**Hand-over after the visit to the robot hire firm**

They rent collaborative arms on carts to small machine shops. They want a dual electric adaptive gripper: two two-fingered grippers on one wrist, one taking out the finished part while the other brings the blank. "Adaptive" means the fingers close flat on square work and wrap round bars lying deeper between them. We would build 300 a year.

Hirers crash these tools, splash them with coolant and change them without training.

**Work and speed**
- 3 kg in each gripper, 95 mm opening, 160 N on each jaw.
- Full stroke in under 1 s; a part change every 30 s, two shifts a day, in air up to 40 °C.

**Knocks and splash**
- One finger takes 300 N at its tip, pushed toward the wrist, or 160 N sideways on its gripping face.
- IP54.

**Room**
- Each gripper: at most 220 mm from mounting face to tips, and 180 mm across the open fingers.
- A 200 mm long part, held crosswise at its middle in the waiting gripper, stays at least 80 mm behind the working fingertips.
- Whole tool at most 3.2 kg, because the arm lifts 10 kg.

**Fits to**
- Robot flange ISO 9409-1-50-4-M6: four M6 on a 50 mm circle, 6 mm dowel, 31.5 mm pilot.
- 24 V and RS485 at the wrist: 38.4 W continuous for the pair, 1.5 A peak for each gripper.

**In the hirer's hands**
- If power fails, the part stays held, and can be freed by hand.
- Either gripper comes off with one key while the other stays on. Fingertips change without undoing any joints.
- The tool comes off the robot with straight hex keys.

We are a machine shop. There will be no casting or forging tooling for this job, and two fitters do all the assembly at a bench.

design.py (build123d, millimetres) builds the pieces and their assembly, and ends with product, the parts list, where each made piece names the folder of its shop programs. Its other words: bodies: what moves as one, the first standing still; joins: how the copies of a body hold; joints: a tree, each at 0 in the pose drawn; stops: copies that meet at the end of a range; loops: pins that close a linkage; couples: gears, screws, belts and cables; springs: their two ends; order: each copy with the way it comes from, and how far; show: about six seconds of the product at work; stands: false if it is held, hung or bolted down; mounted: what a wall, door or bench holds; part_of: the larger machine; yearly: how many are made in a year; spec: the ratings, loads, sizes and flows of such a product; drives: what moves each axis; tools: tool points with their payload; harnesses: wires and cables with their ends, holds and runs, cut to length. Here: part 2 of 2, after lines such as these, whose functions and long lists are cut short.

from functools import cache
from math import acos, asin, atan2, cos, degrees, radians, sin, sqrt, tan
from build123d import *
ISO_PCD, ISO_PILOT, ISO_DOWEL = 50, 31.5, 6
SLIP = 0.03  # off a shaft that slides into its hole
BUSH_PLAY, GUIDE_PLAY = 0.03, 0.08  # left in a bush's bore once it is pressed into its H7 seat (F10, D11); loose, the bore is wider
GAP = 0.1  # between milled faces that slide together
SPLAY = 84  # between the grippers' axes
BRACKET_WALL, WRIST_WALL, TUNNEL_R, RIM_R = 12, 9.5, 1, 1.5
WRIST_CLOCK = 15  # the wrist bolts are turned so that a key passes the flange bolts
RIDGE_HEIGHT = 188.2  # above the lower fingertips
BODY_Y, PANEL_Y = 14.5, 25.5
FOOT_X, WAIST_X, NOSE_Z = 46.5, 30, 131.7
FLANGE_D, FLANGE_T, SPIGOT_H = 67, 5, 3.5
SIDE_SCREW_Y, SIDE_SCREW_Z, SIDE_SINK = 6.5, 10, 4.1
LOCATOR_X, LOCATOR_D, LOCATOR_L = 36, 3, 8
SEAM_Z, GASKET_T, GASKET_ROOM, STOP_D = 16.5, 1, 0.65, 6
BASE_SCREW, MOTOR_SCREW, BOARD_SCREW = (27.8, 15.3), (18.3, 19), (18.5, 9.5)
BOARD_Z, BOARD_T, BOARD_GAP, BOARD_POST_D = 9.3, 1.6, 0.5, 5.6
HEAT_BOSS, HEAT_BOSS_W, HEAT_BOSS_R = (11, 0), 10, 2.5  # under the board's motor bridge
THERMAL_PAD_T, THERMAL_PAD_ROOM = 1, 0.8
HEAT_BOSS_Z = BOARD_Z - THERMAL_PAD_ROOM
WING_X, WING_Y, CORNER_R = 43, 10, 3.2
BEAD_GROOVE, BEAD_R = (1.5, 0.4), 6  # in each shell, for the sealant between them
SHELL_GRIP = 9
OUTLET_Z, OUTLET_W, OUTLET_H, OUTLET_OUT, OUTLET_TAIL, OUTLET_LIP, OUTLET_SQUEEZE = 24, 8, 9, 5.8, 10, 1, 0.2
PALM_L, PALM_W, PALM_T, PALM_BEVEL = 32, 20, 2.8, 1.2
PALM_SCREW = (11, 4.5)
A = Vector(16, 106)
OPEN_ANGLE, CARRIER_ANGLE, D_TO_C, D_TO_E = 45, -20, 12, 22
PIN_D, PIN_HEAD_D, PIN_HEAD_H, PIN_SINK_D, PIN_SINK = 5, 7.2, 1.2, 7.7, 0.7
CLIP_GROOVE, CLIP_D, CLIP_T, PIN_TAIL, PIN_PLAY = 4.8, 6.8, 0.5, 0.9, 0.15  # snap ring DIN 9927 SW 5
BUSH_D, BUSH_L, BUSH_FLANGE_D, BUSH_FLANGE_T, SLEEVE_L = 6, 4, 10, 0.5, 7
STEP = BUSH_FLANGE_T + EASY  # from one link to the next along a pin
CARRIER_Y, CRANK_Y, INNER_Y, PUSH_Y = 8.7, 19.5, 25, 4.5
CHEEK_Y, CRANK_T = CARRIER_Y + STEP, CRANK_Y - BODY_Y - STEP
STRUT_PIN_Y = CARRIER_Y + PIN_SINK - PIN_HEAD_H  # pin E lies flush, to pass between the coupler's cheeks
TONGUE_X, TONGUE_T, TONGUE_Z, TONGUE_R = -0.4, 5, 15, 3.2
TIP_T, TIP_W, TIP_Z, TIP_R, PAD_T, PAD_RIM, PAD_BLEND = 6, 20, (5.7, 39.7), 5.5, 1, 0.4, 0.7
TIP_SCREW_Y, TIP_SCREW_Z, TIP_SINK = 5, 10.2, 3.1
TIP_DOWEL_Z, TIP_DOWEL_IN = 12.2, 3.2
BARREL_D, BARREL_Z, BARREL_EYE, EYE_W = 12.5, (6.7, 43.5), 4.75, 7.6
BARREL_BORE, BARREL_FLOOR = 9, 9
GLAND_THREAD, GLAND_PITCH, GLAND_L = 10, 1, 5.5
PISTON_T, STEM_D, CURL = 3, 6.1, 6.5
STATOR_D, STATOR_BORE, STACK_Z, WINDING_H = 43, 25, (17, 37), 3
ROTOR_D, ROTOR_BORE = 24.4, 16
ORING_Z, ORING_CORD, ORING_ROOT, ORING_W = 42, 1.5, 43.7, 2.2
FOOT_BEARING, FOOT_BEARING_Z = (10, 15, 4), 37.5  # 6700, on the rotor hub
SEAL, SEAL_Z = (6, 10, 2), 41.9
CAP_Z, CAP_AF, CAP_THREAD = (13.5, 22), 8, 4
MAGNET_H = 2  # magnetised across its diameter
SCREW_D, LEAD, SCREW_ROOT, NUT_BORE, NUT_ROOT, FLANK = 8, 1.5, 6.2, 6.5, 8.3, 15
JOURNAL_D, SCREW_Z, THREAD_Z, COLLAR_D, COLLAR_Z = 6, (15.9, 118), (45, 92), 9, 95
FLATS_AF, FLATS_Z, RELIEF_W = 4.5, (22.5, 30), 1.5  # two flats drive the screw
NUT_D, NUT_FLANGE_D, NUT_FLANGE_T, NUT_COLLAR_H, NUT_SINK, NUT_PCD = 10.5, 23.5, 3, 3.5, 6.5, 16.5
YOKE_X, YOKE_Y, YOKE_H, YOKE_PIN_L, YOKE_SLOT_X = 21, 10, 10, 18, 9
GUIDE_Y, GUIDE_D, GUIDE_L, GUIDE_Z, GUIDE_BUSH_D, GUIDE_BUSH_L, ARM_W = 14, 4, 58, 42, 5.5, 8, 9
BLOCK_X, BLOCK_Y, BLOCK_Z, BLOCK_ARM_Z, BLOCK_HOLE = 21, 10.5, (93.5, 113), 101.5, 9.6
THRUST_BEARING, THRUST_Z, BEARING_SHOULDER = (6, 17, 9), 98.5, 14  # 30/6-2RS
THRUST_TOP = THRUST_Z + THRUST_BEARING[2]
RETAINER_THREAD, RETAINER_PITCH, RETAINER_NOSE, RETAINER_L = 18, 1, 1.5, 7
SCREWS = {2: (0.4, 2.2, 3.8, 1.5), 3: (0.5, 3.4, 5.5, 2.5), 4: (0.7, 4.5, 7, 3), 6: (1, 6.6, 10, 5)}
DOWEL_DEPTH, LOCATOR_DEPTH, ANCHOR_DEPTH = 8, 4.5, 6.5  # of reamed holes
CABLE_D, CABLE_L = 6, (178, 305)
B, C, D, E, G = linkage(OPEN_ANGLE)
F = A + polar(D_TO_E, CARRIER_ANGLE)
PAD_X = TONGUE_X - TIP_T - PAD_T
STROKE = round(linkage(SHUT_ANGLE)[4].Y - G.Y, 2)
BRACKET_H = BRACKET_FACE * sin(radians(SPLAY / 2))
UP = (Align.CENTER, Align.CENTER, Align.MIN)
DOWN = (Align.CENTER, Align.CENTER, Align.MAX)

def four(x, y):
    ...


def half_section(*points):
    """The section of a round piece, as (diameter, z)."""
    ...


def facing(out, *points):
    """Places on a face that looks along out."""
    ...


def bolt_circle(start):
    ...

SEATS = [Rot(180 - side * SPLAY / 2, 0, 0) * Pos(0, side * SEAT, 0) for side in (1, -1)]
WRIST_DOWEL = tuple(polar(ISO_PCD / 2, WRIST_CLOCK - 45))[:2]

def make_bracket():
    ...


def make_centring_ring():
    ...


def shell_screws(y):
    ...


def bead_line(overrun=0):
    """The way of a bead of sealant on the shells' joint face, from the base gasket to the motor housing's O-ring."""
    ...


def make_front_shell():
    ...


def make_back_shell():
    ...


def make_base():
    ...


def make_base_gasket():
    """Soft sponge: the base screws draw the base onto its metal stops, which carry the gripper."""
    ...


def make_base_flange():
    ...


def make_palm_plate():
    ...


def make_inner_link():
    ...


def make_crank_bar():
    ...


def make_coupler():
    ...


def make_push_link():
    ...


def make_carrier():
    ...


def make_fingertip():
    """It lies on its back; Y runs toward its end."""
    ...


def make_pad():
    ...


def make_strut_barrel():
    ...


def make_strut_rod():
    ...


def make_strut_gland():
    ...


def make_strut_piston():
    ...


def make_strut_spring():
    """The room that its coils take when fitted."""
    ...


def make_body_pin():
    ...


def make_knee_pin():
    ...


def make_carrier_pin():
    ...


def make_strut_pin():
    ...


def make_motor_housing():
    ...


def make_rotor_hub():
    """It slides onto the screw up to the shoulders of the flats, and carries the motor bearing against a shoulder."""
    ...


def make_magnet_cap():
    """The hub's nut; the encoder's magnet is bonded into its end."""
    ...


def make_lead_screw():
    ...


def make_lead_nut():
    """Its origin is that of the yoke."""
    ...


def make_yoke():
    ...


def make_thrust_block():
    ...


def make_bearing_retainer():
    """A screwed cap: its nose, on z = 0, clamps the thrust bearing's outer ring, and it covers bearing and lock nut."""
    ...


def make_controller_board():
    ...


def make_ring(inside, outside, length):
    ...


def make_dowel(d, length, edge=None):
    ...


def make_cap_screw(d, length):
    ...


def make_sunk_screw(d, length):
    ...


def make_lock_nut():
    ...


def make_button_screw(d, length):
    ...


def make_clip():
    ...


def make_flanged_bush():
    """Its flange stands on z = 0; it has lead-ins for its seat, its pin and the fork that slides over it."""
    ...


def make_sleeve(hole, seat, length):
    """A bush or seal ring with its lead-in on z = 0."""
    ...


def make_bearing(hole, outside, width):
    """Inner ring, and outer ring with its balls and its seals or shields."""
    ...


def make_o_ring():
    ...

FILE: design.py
def make_joint_seal():
    """Dispensed wet, it fills the grooves of both shells and bonds to O-ring and cable outlet as it cures."""
    path, (width, depth) = Plane.XZ * bead_line(), BEAD_GROOVE
    with BuildPart() as bead:
        with BuildSketch(Plane(path @ 0, x_dir=(1, 0, 0), z_dir=path % 0)):
            Rectangle(width, 2 * depth)
        sweep(path=path)
    return bead.part


def make_thermal_pad():
    """It sticks to the base's boss, and the board squeezes it by a fifth."""
    with BuildPart() as pad:
        with BuildSketch():
            RectangleRounded(HEAT_BOSS_W, HEAT_BOSS_W, HEAT_BOSS_R)
        extrude(amount=THERMAL_PAD_T)
    return pad.part


def make_stator():
    (low, high), d = STACK_Z, STATOR_D - 2 * SLIP
    coil_out, coil_in = STATOR_D - 3, STATOR_BORE + 2
    with BuildPart() as stator:
        revolve(half_section((STATOR_BORE, low), (coil_in, low), (coil_in, low - WINDING_H), (coil_out, low - WINDING_H), (coil_out, low), (d, low),
                             (d, high), (coil_out, high), (coil_out, high + WINDING_H), (coil_in, high + WINDING_H), (coil_in, high), (STATOR_BORE, high)), Axis.Z)
    return stator.part


def make_cable_outlet():
    """The cable's moulded elbow: its soft neck is squeezed in the shell's notch, the shell's face at x = 0; the cable leaves along +Y."""
    wall, drop = FOOT_X - WING_X, OUTLET_Z - SEAM_Z
    with BuildPart() as outlet:
        with Locations((wall / 2, 0, -drop)):
            Box(wall, OUTLET_H + 2 * OUTLET_SQUEEZE, drop + OUTLET_W / 2 + OUTLET_SQUEEZE, align=UP)
        with Locations((-OUTLET_LIP / 2, 0, -drop), (wall + OUTLET_LIP / 2, 0, -drop)):
            Box(OUTLET_LIP, OUTLET_H + 2 * OUTLET_LIP, drop + OUTLET_W / 2 + OUTLET_LIP, align=UP)
        with Locations((-OUTLET_OUT / 2, 0, 0)):
            Box(OUTLET_OUT, OUTLET_W - 1, OUTLET_W - 1)
        with facing((0, 1, 0), (-OUTLET_OUT, OUTLET_H / 2, 0)):
            Cylinder(4.3, OUTLET_H, align=DOWN)
            Cone(4.3, CABLE_D / 2 + 0.5, OUTLET_TAIL - OUTLET_H / 2, align=UP)
    return outlet.part


# ======== Where the copies stand

BRACKET = Pos(0, 0, RIDGE_HEIGHT) * Rot(SPLAY / 2 - 90, 0, 0)
WRIST = BRACKET * Pos(0, 0, BRACKET_H)
GRIPPERS = [BRACKET * seat for seat in SEATS]  # upper, lower
FINGERS = [g * Rot(0, 0, turn) for g in GRIPPERS for turn in (0, 180)]
OVER = Rot(180, 0, 0)

# Each cable's loop, in the upper gripper's frame; from its last point it goes on to the wrist's tool connector.
LOOPS = [[(-54, 31, 20), (-59, 50, 6), (-63, 64, -16), (-66, 69, -48), (-67, 65, -84), (-66, 56, -114)],
         [(-56, -50, 29), (-55, 0, 55), (-51, 41, 43), (-49, 54, 26), (-49, 59, -1), (-52, 52, -38), (-58, 33, -88)]]
ONWARD = [(0.05, -0.35, -1), (-0.1, -0.45, -1)]


def link_place(start, end=None, y=0, flip=1):
    """A link's place in a finger's frame."""
    way = end - start if end else Vector(1, 0)
    return Plane((start.X, y, start.Y), x_dir=(way.X, 0, way.Y), z_dir=(0, -flip, 0)).location


def spot(point, out):
    return Plane(point, z_dir=out).location


def in_grippers(*places):
    return [g * p for g in GRIPPERS for p in places or [Pos()]]


def in_fingers(*places):
    return [f * p for f in FINGERS for p in places]


def on_pins(*pins, y=0):
    """Places along the pins of all four fingers; every head is on the front."""
    return in_grippers(*[Pos(side * p.X, y, p.Y) * Rot(-90, 0, -90) for side in (1, -1) for p in pins])


STRUT = Pos(F.X, 0, F.Y) * Rot(0, 90 - OPEN_ANGLE, 0)
TIP = Plane((D.X + TONGUE_X, 0, D.Y), x_dir=(0, -1, 0), z_dir=(-1, 0, 0)).location
YOKE = Pos(0, 0, G.Y)
GRIP_POINT, TIP_END = (D.X + PAD_X, 0, D.Y + 30), (D.X + TONGUE_X - TIP_T / 2, 0, D.Y + TIP_Z[1])
CABLE_ENDS = [GRIPPERS[0] * spot(loop[-1], -Vector(onward)) for loop, onward in zip(LOOPS, ONWARD)]
# Pairs of flanged bushes in a finger: pin, the face that the flange lies on, whether that face looks outward.
BUSH_SEATS = [(A, CRANK_Y + STEP, -1), (A, BODY_Y + STEP, -1), (B, BODY_Y, 1), (B, CARRIER_Y, 1), (C, CARRIER_Y, 1), (D, CARRIER_Y, 1), (G, PUSH_Y, 1)]
PIN_SPANS = [(A, INNER_Y), (B, CRANK_Y), (C, BODY_Y), (D, BODY_Y), (E, STRUT_PIN_Y)]

if __name__ == "__main__":
    def copies(piece, places):
        return [place * piece for place in places]

    foot_inner, foot_outer = make_bearing(*FOOT_BEARING)
    thrust_inner, thrust_outer = make_bearing(*THRUST_BEARING)
    thrust_places = in_grippers(Pos(0, 0, THRUST_Z))
    bush_places = in_fingers(*[spot((p.X, side * y, p.Y), (0, side * out, 0)) for p, y, out in BUSH_SEATS for side in (1, -1)])
    side_places = in_grippers(*[spot((x, y, SIDE_SCREW_Z), (x, 0, 0)) for x, y in four(FOOT_X - SIDE_SINK, SIDE_SCREW_Y)])
    clip_places = [place for pin, half in PIN_SPANS for place in on_pins(pin, y=PIN_SINK - half - PIN_PLAY - CLIP_T)]

    assembly = Compound(children=[
        BRACKET * make_bracket(),  # Bracket-1
        WRIST * make_centring_ring(),  # Centring ring-1
        *copies(make_button_screw(6, 16), [WRIST * Pos(x, y, -WRIST_WALL) * OVER for x, y in bolt_circle(WRIST_CLOCK)]),  # Wrist bolt
        *copies(make_dowel(ISO_DOWEL, 12), [*in_grippers(Pos(ISO_PCD / 2, 0, -DOWEL_DEPTH)), WRIST * Pos(*WRIST_DOWEL, -DOWEL_DEPTH)]),  # Flange dowel
        *copies(make_base_flange(), in_grippers()),  # Base flange
        *copies(make_sunk_screw(6, 14), in_grippers(*[Pos(x, y, FLANGE_T) for x, y in bolt_circle(45)])),  # Flange bolt
        *copies(make_dowel(LOCATOR_D, LOCATOR_L), in_grippers(Pos(LOCATOR_X, 0, 0), Pos(-LOCATOR_X, 0, 0))),  # Positioning pin
        *copies(make_cap_screw(4, 8), side_places),  # Side screw
        *copies(make_base(), in_grippers()),  # Base
        *copies(make_base_gasket(), in_grippers(Pos(0, 0, SEAM_Z - GASKET_ROOM))),  # Base gasket
        *copies(make_sunk_screw(3, 20), in_grippers(*[Pos(x, y, FLANGE_T) * OVER for x, y in four(*BASE_SCREW)])),  # Base screw
        *copies(make_thermal_pad(), in_grippers(Pos(*HEAT_BOSS, HEAT_BOSS_Z))),  # Thermal pad
        *copies(make_controller_board(), in_grippers(Pos(0, 0, BOARD_Z))),  # Controller board
        *copies(make_cap_screw(2, 4), in_grippers(*[Pos(x, y, BOARD_Z + BOARD_T) for x, y in four(*BOARD_SCREW)])),  # Board screw
        *copies(make_front_shell(), in_grippers()),  # Front shell
        *copies(make_joint_seal(), in_grippers(Pos(), Rot(0, 0, 180))),  # Joint seal
        *copies(make_back_shell(), in_grippers(Rot(0, 0, 180))),  # Back shell
        *copies(make_cap_screw(3, 16), in_grippers(*[spot(p, (0, -1, 0)) for p in shell_screws(-SHELL_GRIP)])),  # Shell screw
        *copies(make_palm_plate(), in_grippers(Pos(0, 0, NOSE_Z))),  # Palm plate
        *copies(make_sunk_screw(3, 8), in_grippers(*[Pos(x, y, NOSE_Z + PALM_T) for x, y in four(*PALM_SCREW)])),  # Palm screw
        *copies(make_cable_outlet(), in_grippers(Pos(-FOOT_X, -OUTLET_H / 2, OUTLET_Z))),  # Cable outlet
        *copies(make_motor_housing(), in_grippers()),  # Motor housing
        *copies(make_sunk_screw(3, 8), in_grippers(*[Pos(x, y, SEAM_Z) * OVER for x, y in four(*MOTOR_SCREW)])),  # Motor screw
        *copies(make_o_ring(), in_grippers(Pos(0, 0, ORING_Z))),  # Housing seal
        *copies(make_sleeve(*SEAL), in_grippers(Pos(0, 0, SEAL_Z + SEAL[2]) * OVER)),  # Shaft seal
        *copies(make_stator(), in_grippers()),  # Stator
        *copies(make_ring(ROTOR_BORE, ROTOR_D, STACK_Z[1] - STACK_Z[0]), in_grippers(Pos(0, 0, STACK_Z[0]))),  # Rotor
        *copies(make_rotor_hub(), in_grippers()),  # Rotor hub
        *copies(make_magnet_cap(), in_grippers()),  # Magnet cap
        *copies(make_dowel(JOURNAL_D, MAGNET_H, 0.2), in_grippers(Pos(0, 0, CAP_Z[0]))),  # Encoder magnet
        *copies(foot_inner, in_grippers(Pos(0, 0, FOOT_BEARING_Z))),  # Motor bearing inner
        *copies(foot_outer, in_grippers(Pos(0, 0, FOOT_BEARING_Z))),  # Motor bearing outer
        *copies(make_lead_screw(), in_grippers()),  # Lead screw
        *copies(make_thrust_block(), in_grippers()),  # Thrust block
        *copies(thrust_inner, thrust_places),  # Thrust bearing inner
        *copies(thrust_outer, thrust_places),  # Thrust bearing outer
        *copies(make_bearing_retainer(), in_grippers(Pos(0, 0, THRUST_TOP))),  # Bearing retainer
        *copies(make_lock_nut(), in_grippers(Pos(0, 0, THRUST_TOP))),  # Lock nut
        *copies(make_dowel(GUIDE_D, GUIDE_L), in_grippers(Pos(0, GUIDE_Y, GUIDE_Z), Pos(0, -GUIDE_Y, GUIDE_Z))),  # Guide rod
        *copies(make_yoke(), in_grippers(YOKE)),  # Yoke
        *copies(make_lead_nut(), in_grippers(YOKE)),  # Lead nut
        *copies(make_cap_screw(3, 8), in_grippers(*[YOKE * Pos(0, 0, YOKE_H / 2 + NUT_FLANGE_T) * p for p in PolarLocations(NUT_PCD / 2, 4, 45)])),  # Nut screw
        *copies(make_sleeve(GUIDE_D + GUIDE_PLAY, GUIDE_BUSH_D, GUIDE_BUSH_L), in_grippers(*[YOKE * Pos(0, y, YOKE_H / 2 - GUIDE_BUSH_L - GAP) for y in (GUIDE_Y, -GUIDE_Y)])),  # Guide bush
        *copies(make_dowel(PIN_D, YOKE_PIN_L), on_pins(G, y=-YOKE_PIN_L / 2)),  # Yoke pin
        *copies(make_push_link(), in_fingers(link_place(G))),  # Push link
        *copies(make_crank_bar(), in_fingers(*[link_place(A, B, side * (CRANK_Y - CRANK_T / 2)) for side in (1, -1)])),  # Crank bar
        *copies(make_coupler(), in_fingers(link_place(B, C))),  # Coupler
        *copies(make_inner_link(), in_fingers(link_place(A, D, flip=-1))),  # Inner link
        *copies(make_carrier(), in_fingers(link_place(D))),  # Carrier
        *copies(make_fingertip(), in_fingers(TIP)),  # Fingertip
        *copies(make_pad(), in_fingers(TIP * Pos(0, 0, TIP_T))),  # Pad
        *copies(make_dowel(LOCATOR_D, LOCATOR_L), in_fingers(TIP * Pos(0, TIP_DOWEL_Z, -TIP_DOWEL_IN))),  # Tip dowel
        *copies(make_cap_screw(3, 6), in_fingers(*[TIP * Pos(x, TIP_SCREW_Z, TIP_SINK - TONGUE_T) * OVER for x in (TIP_SCREW_Y, -TIP_SCREW_Y)])),  # Tip screw
        *copies(make_strut_barrel(), in_fingers(STRUT)),  # Strut barrel
        *copies(make_strut_gland(), in_fingers(STRUT * Pos(0, 0, BARREL_Z[1]))),  # Strut gland
        *copies(make_strut_rod(), in_fingers(STRUT)),  # Strut rod
        *copies(make_strut_piston(), in_fingers(STRUT * Pos(0, 0, BARREL_FLOOR))),  # Strut piston
        *copies(make_sunk_screw(3, 30), in_fingers(STRUT * Pos(0, 0, BARREL_FLOOR + 0.1) * OVER)),  # Piston screw
        *copies(make_strut_spring(), in_fingers(STRUT * Pos(0, 0, BARREL_FLOOR + PISTON_T))),  # Strut spring
        *copies(make_dowel(PIN_D, 20), on_pins(F, y=-10)),  # Anchor pin
        *copies(make_body_pin(), on_pins(A)),  # Body pin
        *copies(make_knee_pin(), on_pins(B)),  # Knee pin
        *copies(make_carrier_pin(), on_pins(C, D)),  # Carrier pin
        *copies(make_strut_pin(), on_pins(E)),  # Strut pin
        *copies(make_clip(), clip_places),  # Pin clip
        *copies(make_flanged_bush(), bush_places),  # Flanged bush
        *copies(make_sleeve(PIN_D + BUSH_PLAY, BUSH_D, SLEEVE_L), in_fingers(*[spot((p.X, EYE_W / 2 - SLEEVE_L, p.Y), (0, 1, 0)) for p in (F, E)])),  # Sleeve bush
    ])


# ======== The product

def of(piece, k, each=1):
    """The copies of a piece in gripper or finger k."""
    return [f"{piece}-{k * each + n + 1}" for n in range(each)]


def the(piece, k):
    return f"{piece}-{k + 1}"


def point(frame, *xyz):
    return [round(v, 5) for v in (frame * Pos(*xyz)).position]


def way(frame, *xyz):
    return [round(v, 7) for v in ((frame * Pos(*xyz)).position - frame.position).normalized()]


def made(material, finish, *names, **more):
    return {name: {"folder": name.lower().replace(" ", "_"), "material": material, "finish": finish, **more} for name in names}


def thread(male, d, pitch, z0, z1):
    return [{"male": male, "d": d, "pitch": pitch, "from": [0, 0, z0], "to": [0, 0, z1]}]


BLACK, CLEAR = "black anodised", "anodised aluminium"
MOTOR = "frameless brushless torque motor 43 x 20, 24 V, 0.11 N m/A, 0.48 N m rated, 0.68 N m peak"
THRUST = "sealed double-row angular contact ball bearing 30/6-2RS 6x17x9"
FOOT = "shielded ball bearing 6700-2Z 10x15x4"
pieces = {
    **made("aluminium 6061-T6", CLEAR, "Bracket", "Centring ring", "Palm plate", "Fingertip"),
    **made("aluminium 6061-T6", BLACK, "Base flange", "Base", "Front shell", "Back shell", "Motor housing"),
    **made("aluminium 6061-T6", "aluminium", "Rotor hub"),
    **made("aluminium 7075-T6", CLEAR, "Push link", "Carrier"),
    **made("aluminium 7075-T6", BLACK, "Crank bar", "Coupler", "Inner link", "Yoke"),
    **made("aluminium 7075-T6", BLACK, "Thrust block", threads=thread(False, RETAINER_THREAD, RETAINER_PITCH, BLOCK_Z[1], THRUST_TOP)),
    **made("alloy steel 42CrMo4", "blackened steel", "Strut rod"),
    **made("aluminium 7075-T6", BLACK, "Strut barrel", threads=thread(False, GLAND_THREAD, GLAND_PITCH, BARREL_Z[1], BARREL_Z[1] - GLAND_L - 2 * GLAND_PITCH)),
    **made("brass C360", "brass", "Strut gland", threads=thread(True, GLAND_THREAD, GLAND_PITCH, -RELIEF_W, -GLAND_L)),
    **made("brass C360", "brass", "Strut piston"),
    **made("brass C360", "brass", "Magnet cap", threads=thread(False, CAP_THREAD, SCREWS[CAP_THREAD][0], CAP_Z[1], CAP_Z[0] + MAGNET_H)),
    **made("phosphor bronze", "bronze", "Lead nut"),
    **made("stainless steel 303", "stainless steel", "Lead screw", threads=thread(True, CAP_THREAD, SCREWS[CAP_THREAD][0], FLATS_Z[0] - RELIEF_W, SCREW_Z[0])),
    **made("stainless steel 420", "stainless steel", "Body pin", "Knee pin", "Carrier pin", "Strut pin"),
    **made("stainless steel 303", "stainless steel", "Bearing retainer", threads=thread(True, RETAINER_THREAD, RETAINER_PITCH, RETAINER_L - RELIEF_W, RETAINER_NOSE)),
    **made("spring steel", "steel", "Strut spring"),
    **made("rubber NBR", "black rubber", "Pad"),
    **made("foam", "black rubber", "Base gasket"),
    **made("FR4", "green", "Controller board"),
    **{name: {"bought": standard} for name, standard in {
        "Wrist bolt": "ISO7380 M6x16", "Flange bolt": "ISO10642 M6x14", "Flange dowel": "ISO2338 6x12", "Positioning pin": "ISO2338 3x8",
        "Base screw": "ISO10642 M3x20", "Board screw": "ISO4762 M2x4", "Motor screw": "ISO10642 M3x8",
        "Nut screw": "ISO4762 M3x8", "Piston screw": "ISO10642 M3x30",
        "Lock nut": "ISO7040 M6", "Yoke pin": "ISO2338 5x18",
        "Anchor pin": "ISO2338 5x20", "Tip dowel": "ISO2338 3x8", "Housing seal": "ORING 43.5x1.5",
        "Encoder magnet": "MAGNET 6x2"}.items()},
    "Guide rod": {"bought": f"hardened and ground stainless shaft {GUIDE_D} h6 x {GUIDE_L}", "material": "stainless steel 420", "finish": "stainless steel", "grams": 6},
    "Pin clip": {"bought": "snap ring DIN 9927 SW 5", "material": "spring steel", "finish": "steel", "flexible": True, "grams": 0.07},
    "Palm screw": {"bought": "ISO10642 M3x8", "finish": "stainless steel"},
    "Tip screw": {"bought": "ISO4762 M3x6", "finish": "stainless steel"},
    "Side screw": {"bought": "ISO4762 M4x8", "finish": "blackened steel"},
    "Shell screw": {"bought": "ISO4762 M3x16", "finish": "blackened steel"},
    "Stator": {"bought": MOTOR, "material": "steel", "finish": "copper", "grams": 130},
    "Rotor": {"bought": MOTOR, "material": "steel", "finish": "steel", "grams": 40},
    "Thrust bearing inner": {"bought": THRUST, "material": "bearing steel 100Cr6", "finish": "steel", "grams": 3},
    "Thrust bearing outer": {"bought": THRUST, "material": "bearing steel 100Cr6", "finish": "steel", "grams": 7},
    "Motor bearing inner": {"bought": FOOT, "material": "bearing steel 100Cr6", "finish": "steel", "grams": 0.7},
    "Motor bearing outer": {"bought": FOOT, "material": "bearing steel 100Cr6", "finish": "steel", "grams": 1.2},
    "Shaft seal": {"bought": "shaft seal ring G 6x10x2", "material": "rubber NBR", "finish": "black rubber", "grams": 0.2},
    "Joint seal": {"bought": "formed-in-place gasket, oil-resistant RTV silicone", "material": "silicone", "finish": "black rubber", "grams": 0.06},
    "Thermal pad": {"bought": f"self-adhesive insulating thermal gap pad {HEAT_BOSS_W}x{HEAT_BOSS_W}x{THERMAL_PAD_T}, 3 W/mK", "material": "silicone", "finish": "grey rubber", "grams": 0.3},
    "Flanged bush": {"bought": f"dry flanged bush {PIN_D}x{BUSH_D}x{BUSH_L}, flange {BUSH_FLANGE_D}x{BUSH_FLANGE_T}, bore F10 once pressed in", "material": "PA6-GF30", "finish": "grey plastic", "grams": 0.1},
    "Sleeve bush": {"bought": f"dry sleeve bush {PIN_D}x{BUSH_D}x{SLEEVE_L}, bore F10 once pressed in", "material": "PA6-GF30", "finish": "grey plastic", "grams": 0.1},
    "Guide bush": {"bought": f"dry sleeve bush {GUIDE_D}x{GUIDE_BUSH_D}x{GUIDE_BUSH_L}, bore D11 once pressed in", "material": "PA6-GF30", "finish": "grey plastic", "grams": 0.2},
    "Cable outlet": {"bought": "overmoulded right-angle strain relief with 10 leads, for 6 mm cable", "material": "TPE", "finish": "black rubber", "grams": 2},
}
pieces["Wrist bolt"]["hosted"] = True
# All screws, the strut glands, bearing retainers and magnet caps go in with medium thread locker, which the joins leave out
# The lead screw runs in water-resistant PTFE grease, NLGI 2; the yoke's bore under the nut is packed with it

HANDS, SIDES = ["upper", "lower"], ["right", "left"]
bodies, joins, joints, loops, couples, stops, springs = {"frame": ["Bracket-1"]}, [], [], [], [], [], []
drives, tools, harnesses, order = [], [], [], []


def put(frame, names, out, travel, **more):
    return {"put": [names] if isinstance(names, str) else names, "from": way(frame, *out), "travel": travel, **more}


def group(name, first, *steps):
    return {"group": name, "steps": [{"put": [first]}, *steps]}


def curls(hand, stretch):
    return {f"{hand} {side} curl": stretch for side in SIDES}

def finger(k):
    """Enters finger k's bodies and joints, and gives the steps that build its parts aside and that fit them."""
    frame, hand = FINGERS[k], HANDS[k // 2]
    name, other = f"{hand} {SIDES[k % 2]}", f"{hand} {SIDES[1 - k % 2]}"
    bush = of("Flanged bush", k, 2 * len(BUSH_SEATS))
    f_bush, e_bush = of("Sleeve bush", k, 2)
    clip = [the("Pin clip", k + 4 * n) for n in range(len(PIN_SPANS))]
    cranks, carrier_pins = of("Crank bar", k, 2), of("Carrier pin", k, 2)
    headed = k % 2  # the crank bar under the knee pin's head
    inner, coupler, push, carrier, tip, pad, dowel = (the(p, k) for p in ("Inner link", "Coupler", "Push link", "Carrier", "Fingertip", "Pad", "Tip dowel"))
    barrel, gland, rod, piston, spring = (the(f"Strut {p}", k) for p in ("barrel", "gland", "rod", "piston", "spring"))

    for link, members in {
        "push link": [push, *bush[6:8], *bush[12:]], "crank": [cranks[headed], the("Knee pin", k), clip[1], bush[2 + headed]],
        "twin crank": [cranks[1 - headed], bush[3 - headed]],
        "coupler": [coupler, *bush[4:6], carrier_pins[0], clip[2]], "inner link": [inner, *bush[:2], carrier_pins[1], clip[3]],
        "tip": [carrier, tip, pad, dowel, *of("Tip screw", k, 2), the("Strut pin", k), clip[4], *bush[8:12]],
        "barrel": [barrel, gland, spring, f_bush], "rod": [rod, piston, the("Piston screw", k), e_bush],
    }.items():
        bodies[f"{name} {link}"] = members
    seats = [inner, inner, *cranks, coupler, coupler, push, push, *[carrier] * 4, push, push, barrel, rod]
    joins.extend([[b, seat, "press"] for b, seat in zip([*bush, f_bush, e_bush], seats)])
    joins.extend([[pad, tip, "glue"], [dowel, tip, "press"], [the("Yoke pin", k), the("Yoke", k // 2), "press"]])

    def pivot(pin):
        return {"at": point(frame, pin.X, 0, pin.Y), "axis": way(frame, 0, -1, 0)}

    # These hinges have no range of their own: the loops lead them, the crank through 37 degrees and the inner link through 54.
    for joint, on, moves, pin in [("push G", f"{hand} yoke", "push link", G), ("crank A", "frame", "crank", A), ("twin crank A", "frame", "twin crank", A),
                                  ("knee B", f"{name} crank", "coupler", B), ("inner link A", "frame", "inner link", A),
                                  ("tip D", f"{name} inner link", "tip", D), ("strut F", "frame", "barrel", F)]:
        joints.append({"name": f"{name} {joint}", "type": "hinge", "on": on, "moves": f"{name} {moves}", **pivot(pin)})
    # The spring keeps the pads parallel under 160 N from 20 above pin D outward; the pad's middle is at 22.7. Work that lies further in is wrapped:
    # the tip curls 17 to 24 degrees, at every opening until the piston's stem meets the gland. That stop also takes a hard push toward the base.
    strut = frame * STRUT
    joints.append({"name": f"{name} curl", "type": "slide", "on": f"{name} barrel", "moves": f"{name} rod", "at": point(strut, 0, 0, BARREL_Z[1]),
                   "axis": way(strut, 0, 0, 1), "range": [0, CURL], "after": {f"{hand} jaws": 0, f"{other} curl": 0}, "holds_by": "load"})
    stops.extend({"joint": f"{name} curl", "at": at, "between": [piston, face]} for at, face in ((0, barrel), (CURL, gland)))
    loops.extend({"between": [f"{name} {a}", f"{name} {b}"], **pivot(pin)} for a, b, pin in (("push link", "crank", B), ("twin crank", "crank", B), ("coupler", "tip", C), ("rod", "tip", E)))
    springs.append({"copy": spring, "from": [f"{name} barrel", point(strut, 0, 0, BARREL_Z[1] - GLAND_L)], "to": [f"{name} rod", point(strut, 0, 0, BARREL_FLOOR + PISTON_T)]})

    front, back = (0, 1, 0), (0, -1, 0)
    head, tail = (back, front) if k % 2 else (front, back)
    aside = [
        group(f"{name} strut", rod, put(strut, e_bush, front, 10), put(strut, gland, (0, 0, -1), 35), put(strut, spring, (0, 0, -1), 30),
              put(strut, piston, (0, 0, -1), 22), put(strut, the("Piston screw", k), (0, 0, -1), 28), put(strut, barrel, (0, 0, -1), 40), put(strut, f_bush, front, 10)),
        group(f"{name} push link", push, put(frame, bush[6::6], front, 10), put(frame, bush[7::6], back, 10)),
        group(f"{name} crank 1", cranks[0], put(frame, bush[2], back, 6)),
        group(f"{name} crank 2", cranks[1], put(frame, bush[3], front, 6)),
        group(f"{name} coupler", coupler, put(frame, bush[4], front, 6), put(frame, bush[5], back, 6)),
        group(f"{name} inner link", inner, put(frame, bush[0], back, 6), put(frame, bush[1], front, 6)),
        group(f"{name} fingertip", tip, put(frame, dowel, (1, 0, 0), 8), put(frame, pad, (-1, 0, 0), 5)),
        group(f"{name} carrier", carrier, put(frame, bush[8:12:2], front, 6), put(frame, bush[9:12:2], back, 6),
              put(frame, f"@{name} fingertip", (-1, 0, 0), 15), put(frame, of("Tip screw", k, 2), (1, 0, 0), 12))]
    fitted = [
        put(frame, f"@{name} coupler", (1, 0, 0.3), 40), put(frame, f"@{name} crank 1", front, 15), put(frame, f"@{name} crank 2", back, 15),
        put(frame, the("Knee pin", k), head, 45), put(frame, f"@{name} inner link", (1, 0, 1), 50), put(frame, the("Body pin", k), head, 55),
        put(frame, f"@{name} carrier", (0.3, 0, 1), 25), put(frame, [*carrier_pins, the("Strut pin", k)], head, 35),
        put(frame, clip, tail, 5)]
    return aside, fitted


# Supply: the wrist's tool connector gives each gripper 24 V, 0.8 A rated and 1.5 A peak; the cell's stop circuit cuts it, and the screw holds the work.
# On each board: 24 V feeds the three-phase bridge, and a step-down converter gives 3.3 V, 0.1 A to controller, encoder and RS485.
# Motor: bridge U2, socket J2, three leads, 4.4 A rated and 6.2 A peak, which lose 16 and 32 W in the winding. U7 and R12 take its braking energy from 28 V.
# The bridge's heat goes through the board's vias and the thermal pad into the base.
# Encoder: chip U3 under the cap's magnet, no cable. Supply, bus, two inputs and two protected outputs: socket J1.
CORES = [("+24V", "red", 0.8), ("GND", "black", 0.8), ("RS485_A", "green", 0.05), ("RS485_B", "yellow", 0.05),
         ("IN1", "white", 0.01), ("IN2", "brown", 0.01), ("OUT1", "grey", 0.05), ("OUT2", "blue", 0.05)]
# A contact of J1 bears 1 A, so each supply core is spliced to two leads inside the elbow.
LEADS = [(net, colour, amps / 2) for net, colour, amps in CORES[:2] for _ in range(2)] + CORES[2:]


def wiring(k):
    frame, hand, board, outlet = GRIPPERS[k], HANDS[k], the("Controller board", k), the("Cable outlet", k)
    y = -OUTLET_H / 2
    return [
        {"name": f"{hand} motor leads", "after": the("Motor screw", 4 * k),
         "ends": {"bridge": {"board": board, "ref": "J2"},
                  "motor": {"on": the("Stator", k), "by": "lead", "at": point(frame, 19.2, 5.5, 15.8), "out": way(frame, 1, 0, 0), "row": way(frame, 0, 1, 0), "pitch": 1.5}},
         "runs": [["motor", 58, point(frame, 32, 6.5, 19), point(frame, 40, 5, 27), point(frame, 34, 1, 35.5), "bridge"]],
         "wires": [[f"PHASE_{p}", f"bridge.{n}", f"motor.{n}", f"AWG22 PTFE {colour}", 4.4] for n, p, colour in ((1, "W", "black"), (2, "V", "red"), (3, "U", "yellow"))]},
        {"name": f"{hand} inlet leads", "after": the("Motor screw", 4 * k),
         "ends": {"board": {"board": board, "ref": "J1"},
                  "outlet": {"on": outlet, "by": "mould", "at": point(frame, OUTLET_LIP - WING_X, y, OUTLET_Z), "out": way(frame, 1, 0, 0)}},
         "runs": [["outlet", 50, point(frame, -32, -6, 27), point(frame, -35, -2, 33), point(frame, -36, 4, 30), point(frame, -28, 3, 26), "board"]],
         "wires": [[net, f"board.{n}", f"outlet.{n}", f"AWG28 PTFE {colour}", amps] for n, (net, colour, amps) in enumerate(LEADS, 1)]},
        {"name": f"{hand} tool cable",  # it is drawn as far as the wrist; its M12 plug and the splitter there are left off
         "ends": {"outlet": {"on": outlet, "by": "mould", "at": point(frame, -FOOT_X - OUTLET_OUT, y + OUTLET_TAIL, OUTLET_Z), "out": way(frame, 0, 1, 0)},
                  "wrist": {"by": "open", "at": point(CABLE_ENDS[k], 0, 0, 0), "out": way(CABLE_ENDS[k], 0, 0, 1)}},
         "runs": [["outlet", CABLE_L[k], *[point(GRIPPERS[0], *p) for p in LOOPS[k][:-1]], "wrist"]],
         "cables": [{"kind": "8x0.14 screened PUR robot cable, twisted pairs", "d": CABLE_D, "from": "outlet", "to": "wrist",
                     "cores": [[net, str(n), str(n), colour, amps] for n, (net, colour, amps) in enumerate(CORES, 1)]}]}]


def gripper(k):
    """Enters gripper k's drive, fingers, wiring and order of assembly."""
    frame, hand = GRIPPERS[k], HANDS[k]
    screw, nut, yoke, hub, cup, block = (the(p, k) for p in ("Lead screw", "Lead nut", "Yoke", "Rotor hub", "Motor housing", "Thrust block"))
    rotor, stator, magnet, cap = (the(p, k) for p in ("Rotor", "Stator", "Encoder magnet", "Magnet cap"))
    foot = [the("Motor bearing inner", k), the("Motor bearing outer", k)]
    thrust = [the("Thrust bearing inner", k), the("Thrust bearing outer", k)]
    bodies[f"{hand} yoke"] = [yoke, nut, *of("Nut screw", k, 4), *of("Guide bush", k, 2), *of("Yoke pin", k, 2)]
    bodies[f"{hand} spindle"] = [screw, hub, rotor, magnet, cap, the("Lock nut", k), foot[0], thrust[0]]
    joins.extend([[rotor, hub, "glue"], [magnet, cap, "glue"], [stator, cup, "glue"], [the("Shaft seal", k), cup, "press"], [foot[0], hub, "press"],
                  [the("Base gasket", k), the("Base", k), "glue"], [the("Thermal pad", k), the("Base", k), "glue"],
                  *[[b, yoke, "press"] for b in of("Guide bush", k, 2)], *[[r, block, "press"] for r in of("Guide rod", k, 2)],
                  *[[p, the("Base flange", k), "press"] for p in of("Positioning pin", k, 2)]])
    axis = {"at": point(frame, 0, 0, G.Y), "axis": way(frame, 0, 0, 1)}
    joints.append({"name": f"{hand} jaws", "type": "slide", "on": "frame", "moves": f"{hand} yoke", **axis, "range": [0, STROKE], "after": curls(hand, 0)})
    joints.append({"name": f"{hand} motor", "type": "hinge", "on": "frame", "moves": f"{hand} spindle", **axis})
    couples.append({"follows": f"{hand} motor", "drive": f"{hand} jaws", "ratio": -360 / LEAD, "between": [screw, nut]})
    # At the greased thread's highest friction, 9 degrees, the nut gives 1217 N for each N m; seal and bearings take 0.01 N m; 1800 rpm are 45 mm/s.
    # With the pivots' friction, 160 N on each jaw ask 440 N when open and 690 N when shut, and the controller limits the current to suit the opening.
    # Then the screw locks, with 3.8 degrees of lead against 6 to 9 of friction.
    drives.append({"joint": f"{hand} jaws", "by": [stator, rotor], "rated": 570, "peak": 815, "speed": 45})
    tools.append({"on": the("Pad", 2 * k), "at": point(frame, *GRIP_POINT), "payload_kg": 3})
    harnesses.extend(wiring(k))

    (right_aside, right_fitted), (left_aside, left_fitted) = finger(2 * k), finger(2 * k + 1)
    above, below, front, back = (0, 0, 1), (0, 0, -1), (0, 1, 0), (0, -1, 0)
    order.extend([
        *right_aside, *left_aside,
        group(f"{hand} yoke", yoke, put(frame, of("Guide bush", k, 2), above, 12), put(frame, nut, above, 10), put(frame, of("Nut screw", k, 4), above, 10),
              put(frame, f"@{hand} right push link", (1, 0, 0), 15), put(frame, f"@{hand} left push link", (-1, 0, 0), 15), put(frame, of("Yoke pin", k, 2), front, 20)),
        group(f"{hand} motor housing", cup, put(frame, the("Shaft seal", k), below, 30), put(frame, the("Housing seal", k), above, 6)),
        group(f"{hand} rotor", hub, put(frame, rotor, above, 26), put(frame, foot, above, 6)),
        group(f"{hand} magnet cap", cap, put(frame, magnet, below, 5)),
        group(f"{hand} base", the("Base", k), put(frame, the("Thermal pad", k), above, 12), put(frame, the("Controller board", k), above, 12),
              put(frame, of("Board screw", k, 4), above, 12), put(frame, the("Base gasket", k), above, 5)),
        group(f"{hand} gripper", block, put(frame, thrust, above, 16),
              put(frame, screw, below, 28), put(frame, the("Lock nut", k), above, 12), put(frame, the("Bearing retainer", k), above, 12),
              put(frame, f"@{hand} yoke", below, 75, lead=LEAD, at=axis["at"]), put(frame, of("Guide rod", k, 2), below, 62),
              put(frame, f"@{hand} motor housing", below, 32), put(frame, f"@{hand} rotor", below, 30),
              put(frame, f"@{hand} magnet cap", below, 10), put(frame, stator, below, 30),
              put(frame, the("Front shell", k), front, 50), {"put": of("Joint seal", k, 2), "in_place": "poured"}, put(frame, of("Anchor pin", k, 2), back, 15),
              put(frame, f"@{hand} right strut", back, 20), put(frame, f"@{hand} left strut", back, 20), put(frame, the("Cable outlet", k), back, 15),
              put(frame, the("Back shell", k), back, 50), put(frame, of("Shell screw", k, 4), back, 25), put(frame, of("Motor screw", k, 4), below, 12),
              put(frame, f"@{hand} base", below, 15), put(frame, of("Base screw", k, 4), below, 20),
              put(frame, the("Palm plate", k), above, 5), put(frame, of("Palm screw", k, 4), above, 10), *right_fitted, *left_fitted)])


gripper(0)
gripper(1)
joins += [["Centring ring-1", "Bracket-1", "press"], *[[pin, "Bracket-1", "press"] for pin in of("Flange dowel", 0, 3)]]
order += [{"put": ["Bracket-1"]}, put(WRIST, ["Centring ring-1", "Flange dowel-3"], (0, 0, 1), 10), put(WRIST, ["Wrist bolt-2", "Wrist bolt-4"], (0, 0, -1), 45)]
for bolt, end in (("Wrist bolt-1", 1), ("Wrist bolt-3", -1)):
    order.append({"put": [bolt], "path": [[16.2 * v for v in way(WRIST, 0, 0, -1)], [35 * v for v in way(WRIST, end, 0, 0)]]})
for n, seat in enumerate(GRIPPERS):
    order += [put(seat, names, (0, 0, 1), 20) for names in (the("Flange dowel", n), the("Base flange", n), of("Flange bolt", n, 4), of("Positioning pin", n, 2), f"@{HANDS[n]} gripper")]
    screws = of("Side screw", n, 4)
    order += [put(seat, screws[::3], (1, 0, 0), 15), put(seat, screws[1:3], (-1, 0, 0), 15)]

WIDE, PINCH, TOUCH, WRAP = (0, 0), (STROKE, 0), (20, 0), (24.5, CURL)
CYCLE = [(PINCH, WIDE), (PINCH, TOUCH), (PINCH, WRAP), (WIDE, WRAP), (TOUCH, TOUCH), (WRAP, PINCH), (TOUCH, TOUCH), (WIDE, WIDE)]
show = [{"move": {joint: value for hand, (travel, stretch) in zip(HANDS, step) for joint, value in {f"{hand} jaws": travel, **curls(hand, stretch)}.items()},
         "seconds": 0.8} for step in CYCLE]

loads = [{"on": the(piece, k), "newtons": newtons, "way": way(FINGERS[k], *push), "at": point(FINGERS[k], *at)} for k, (piece, newtons, push, at) in enumerate(
    [*2 * [("Pad", 160, (1, 0, 0), GRIP_POINT)], ("Fingertip", 300, (0, 0, -1), TIP_END), ("Fingertip", 160, (0, 1, 0), GRIP_POINT)])]

product = {
    "name": "Dual electric adaptive gripper", "yearly": 300, "pieces": pieces, "bodies": bodies, "joins": joins, "joints": joints, "loops": loops,
    "couples": couples, "stops": stops, "springs": springs, "drives": drives, "tools": tools, "harnesses": harnesses, "order": order,
    "show": show, "stands": False, "mounted": ["Bracket-1"], "part_of": "collaborative robot arm",
    "spec": {"grams": 2950, "volts": 24, "watts": 38.4, "ip": 54, "mates": [["Bracket-1", "PCD 50"]], "loads": loads},
}
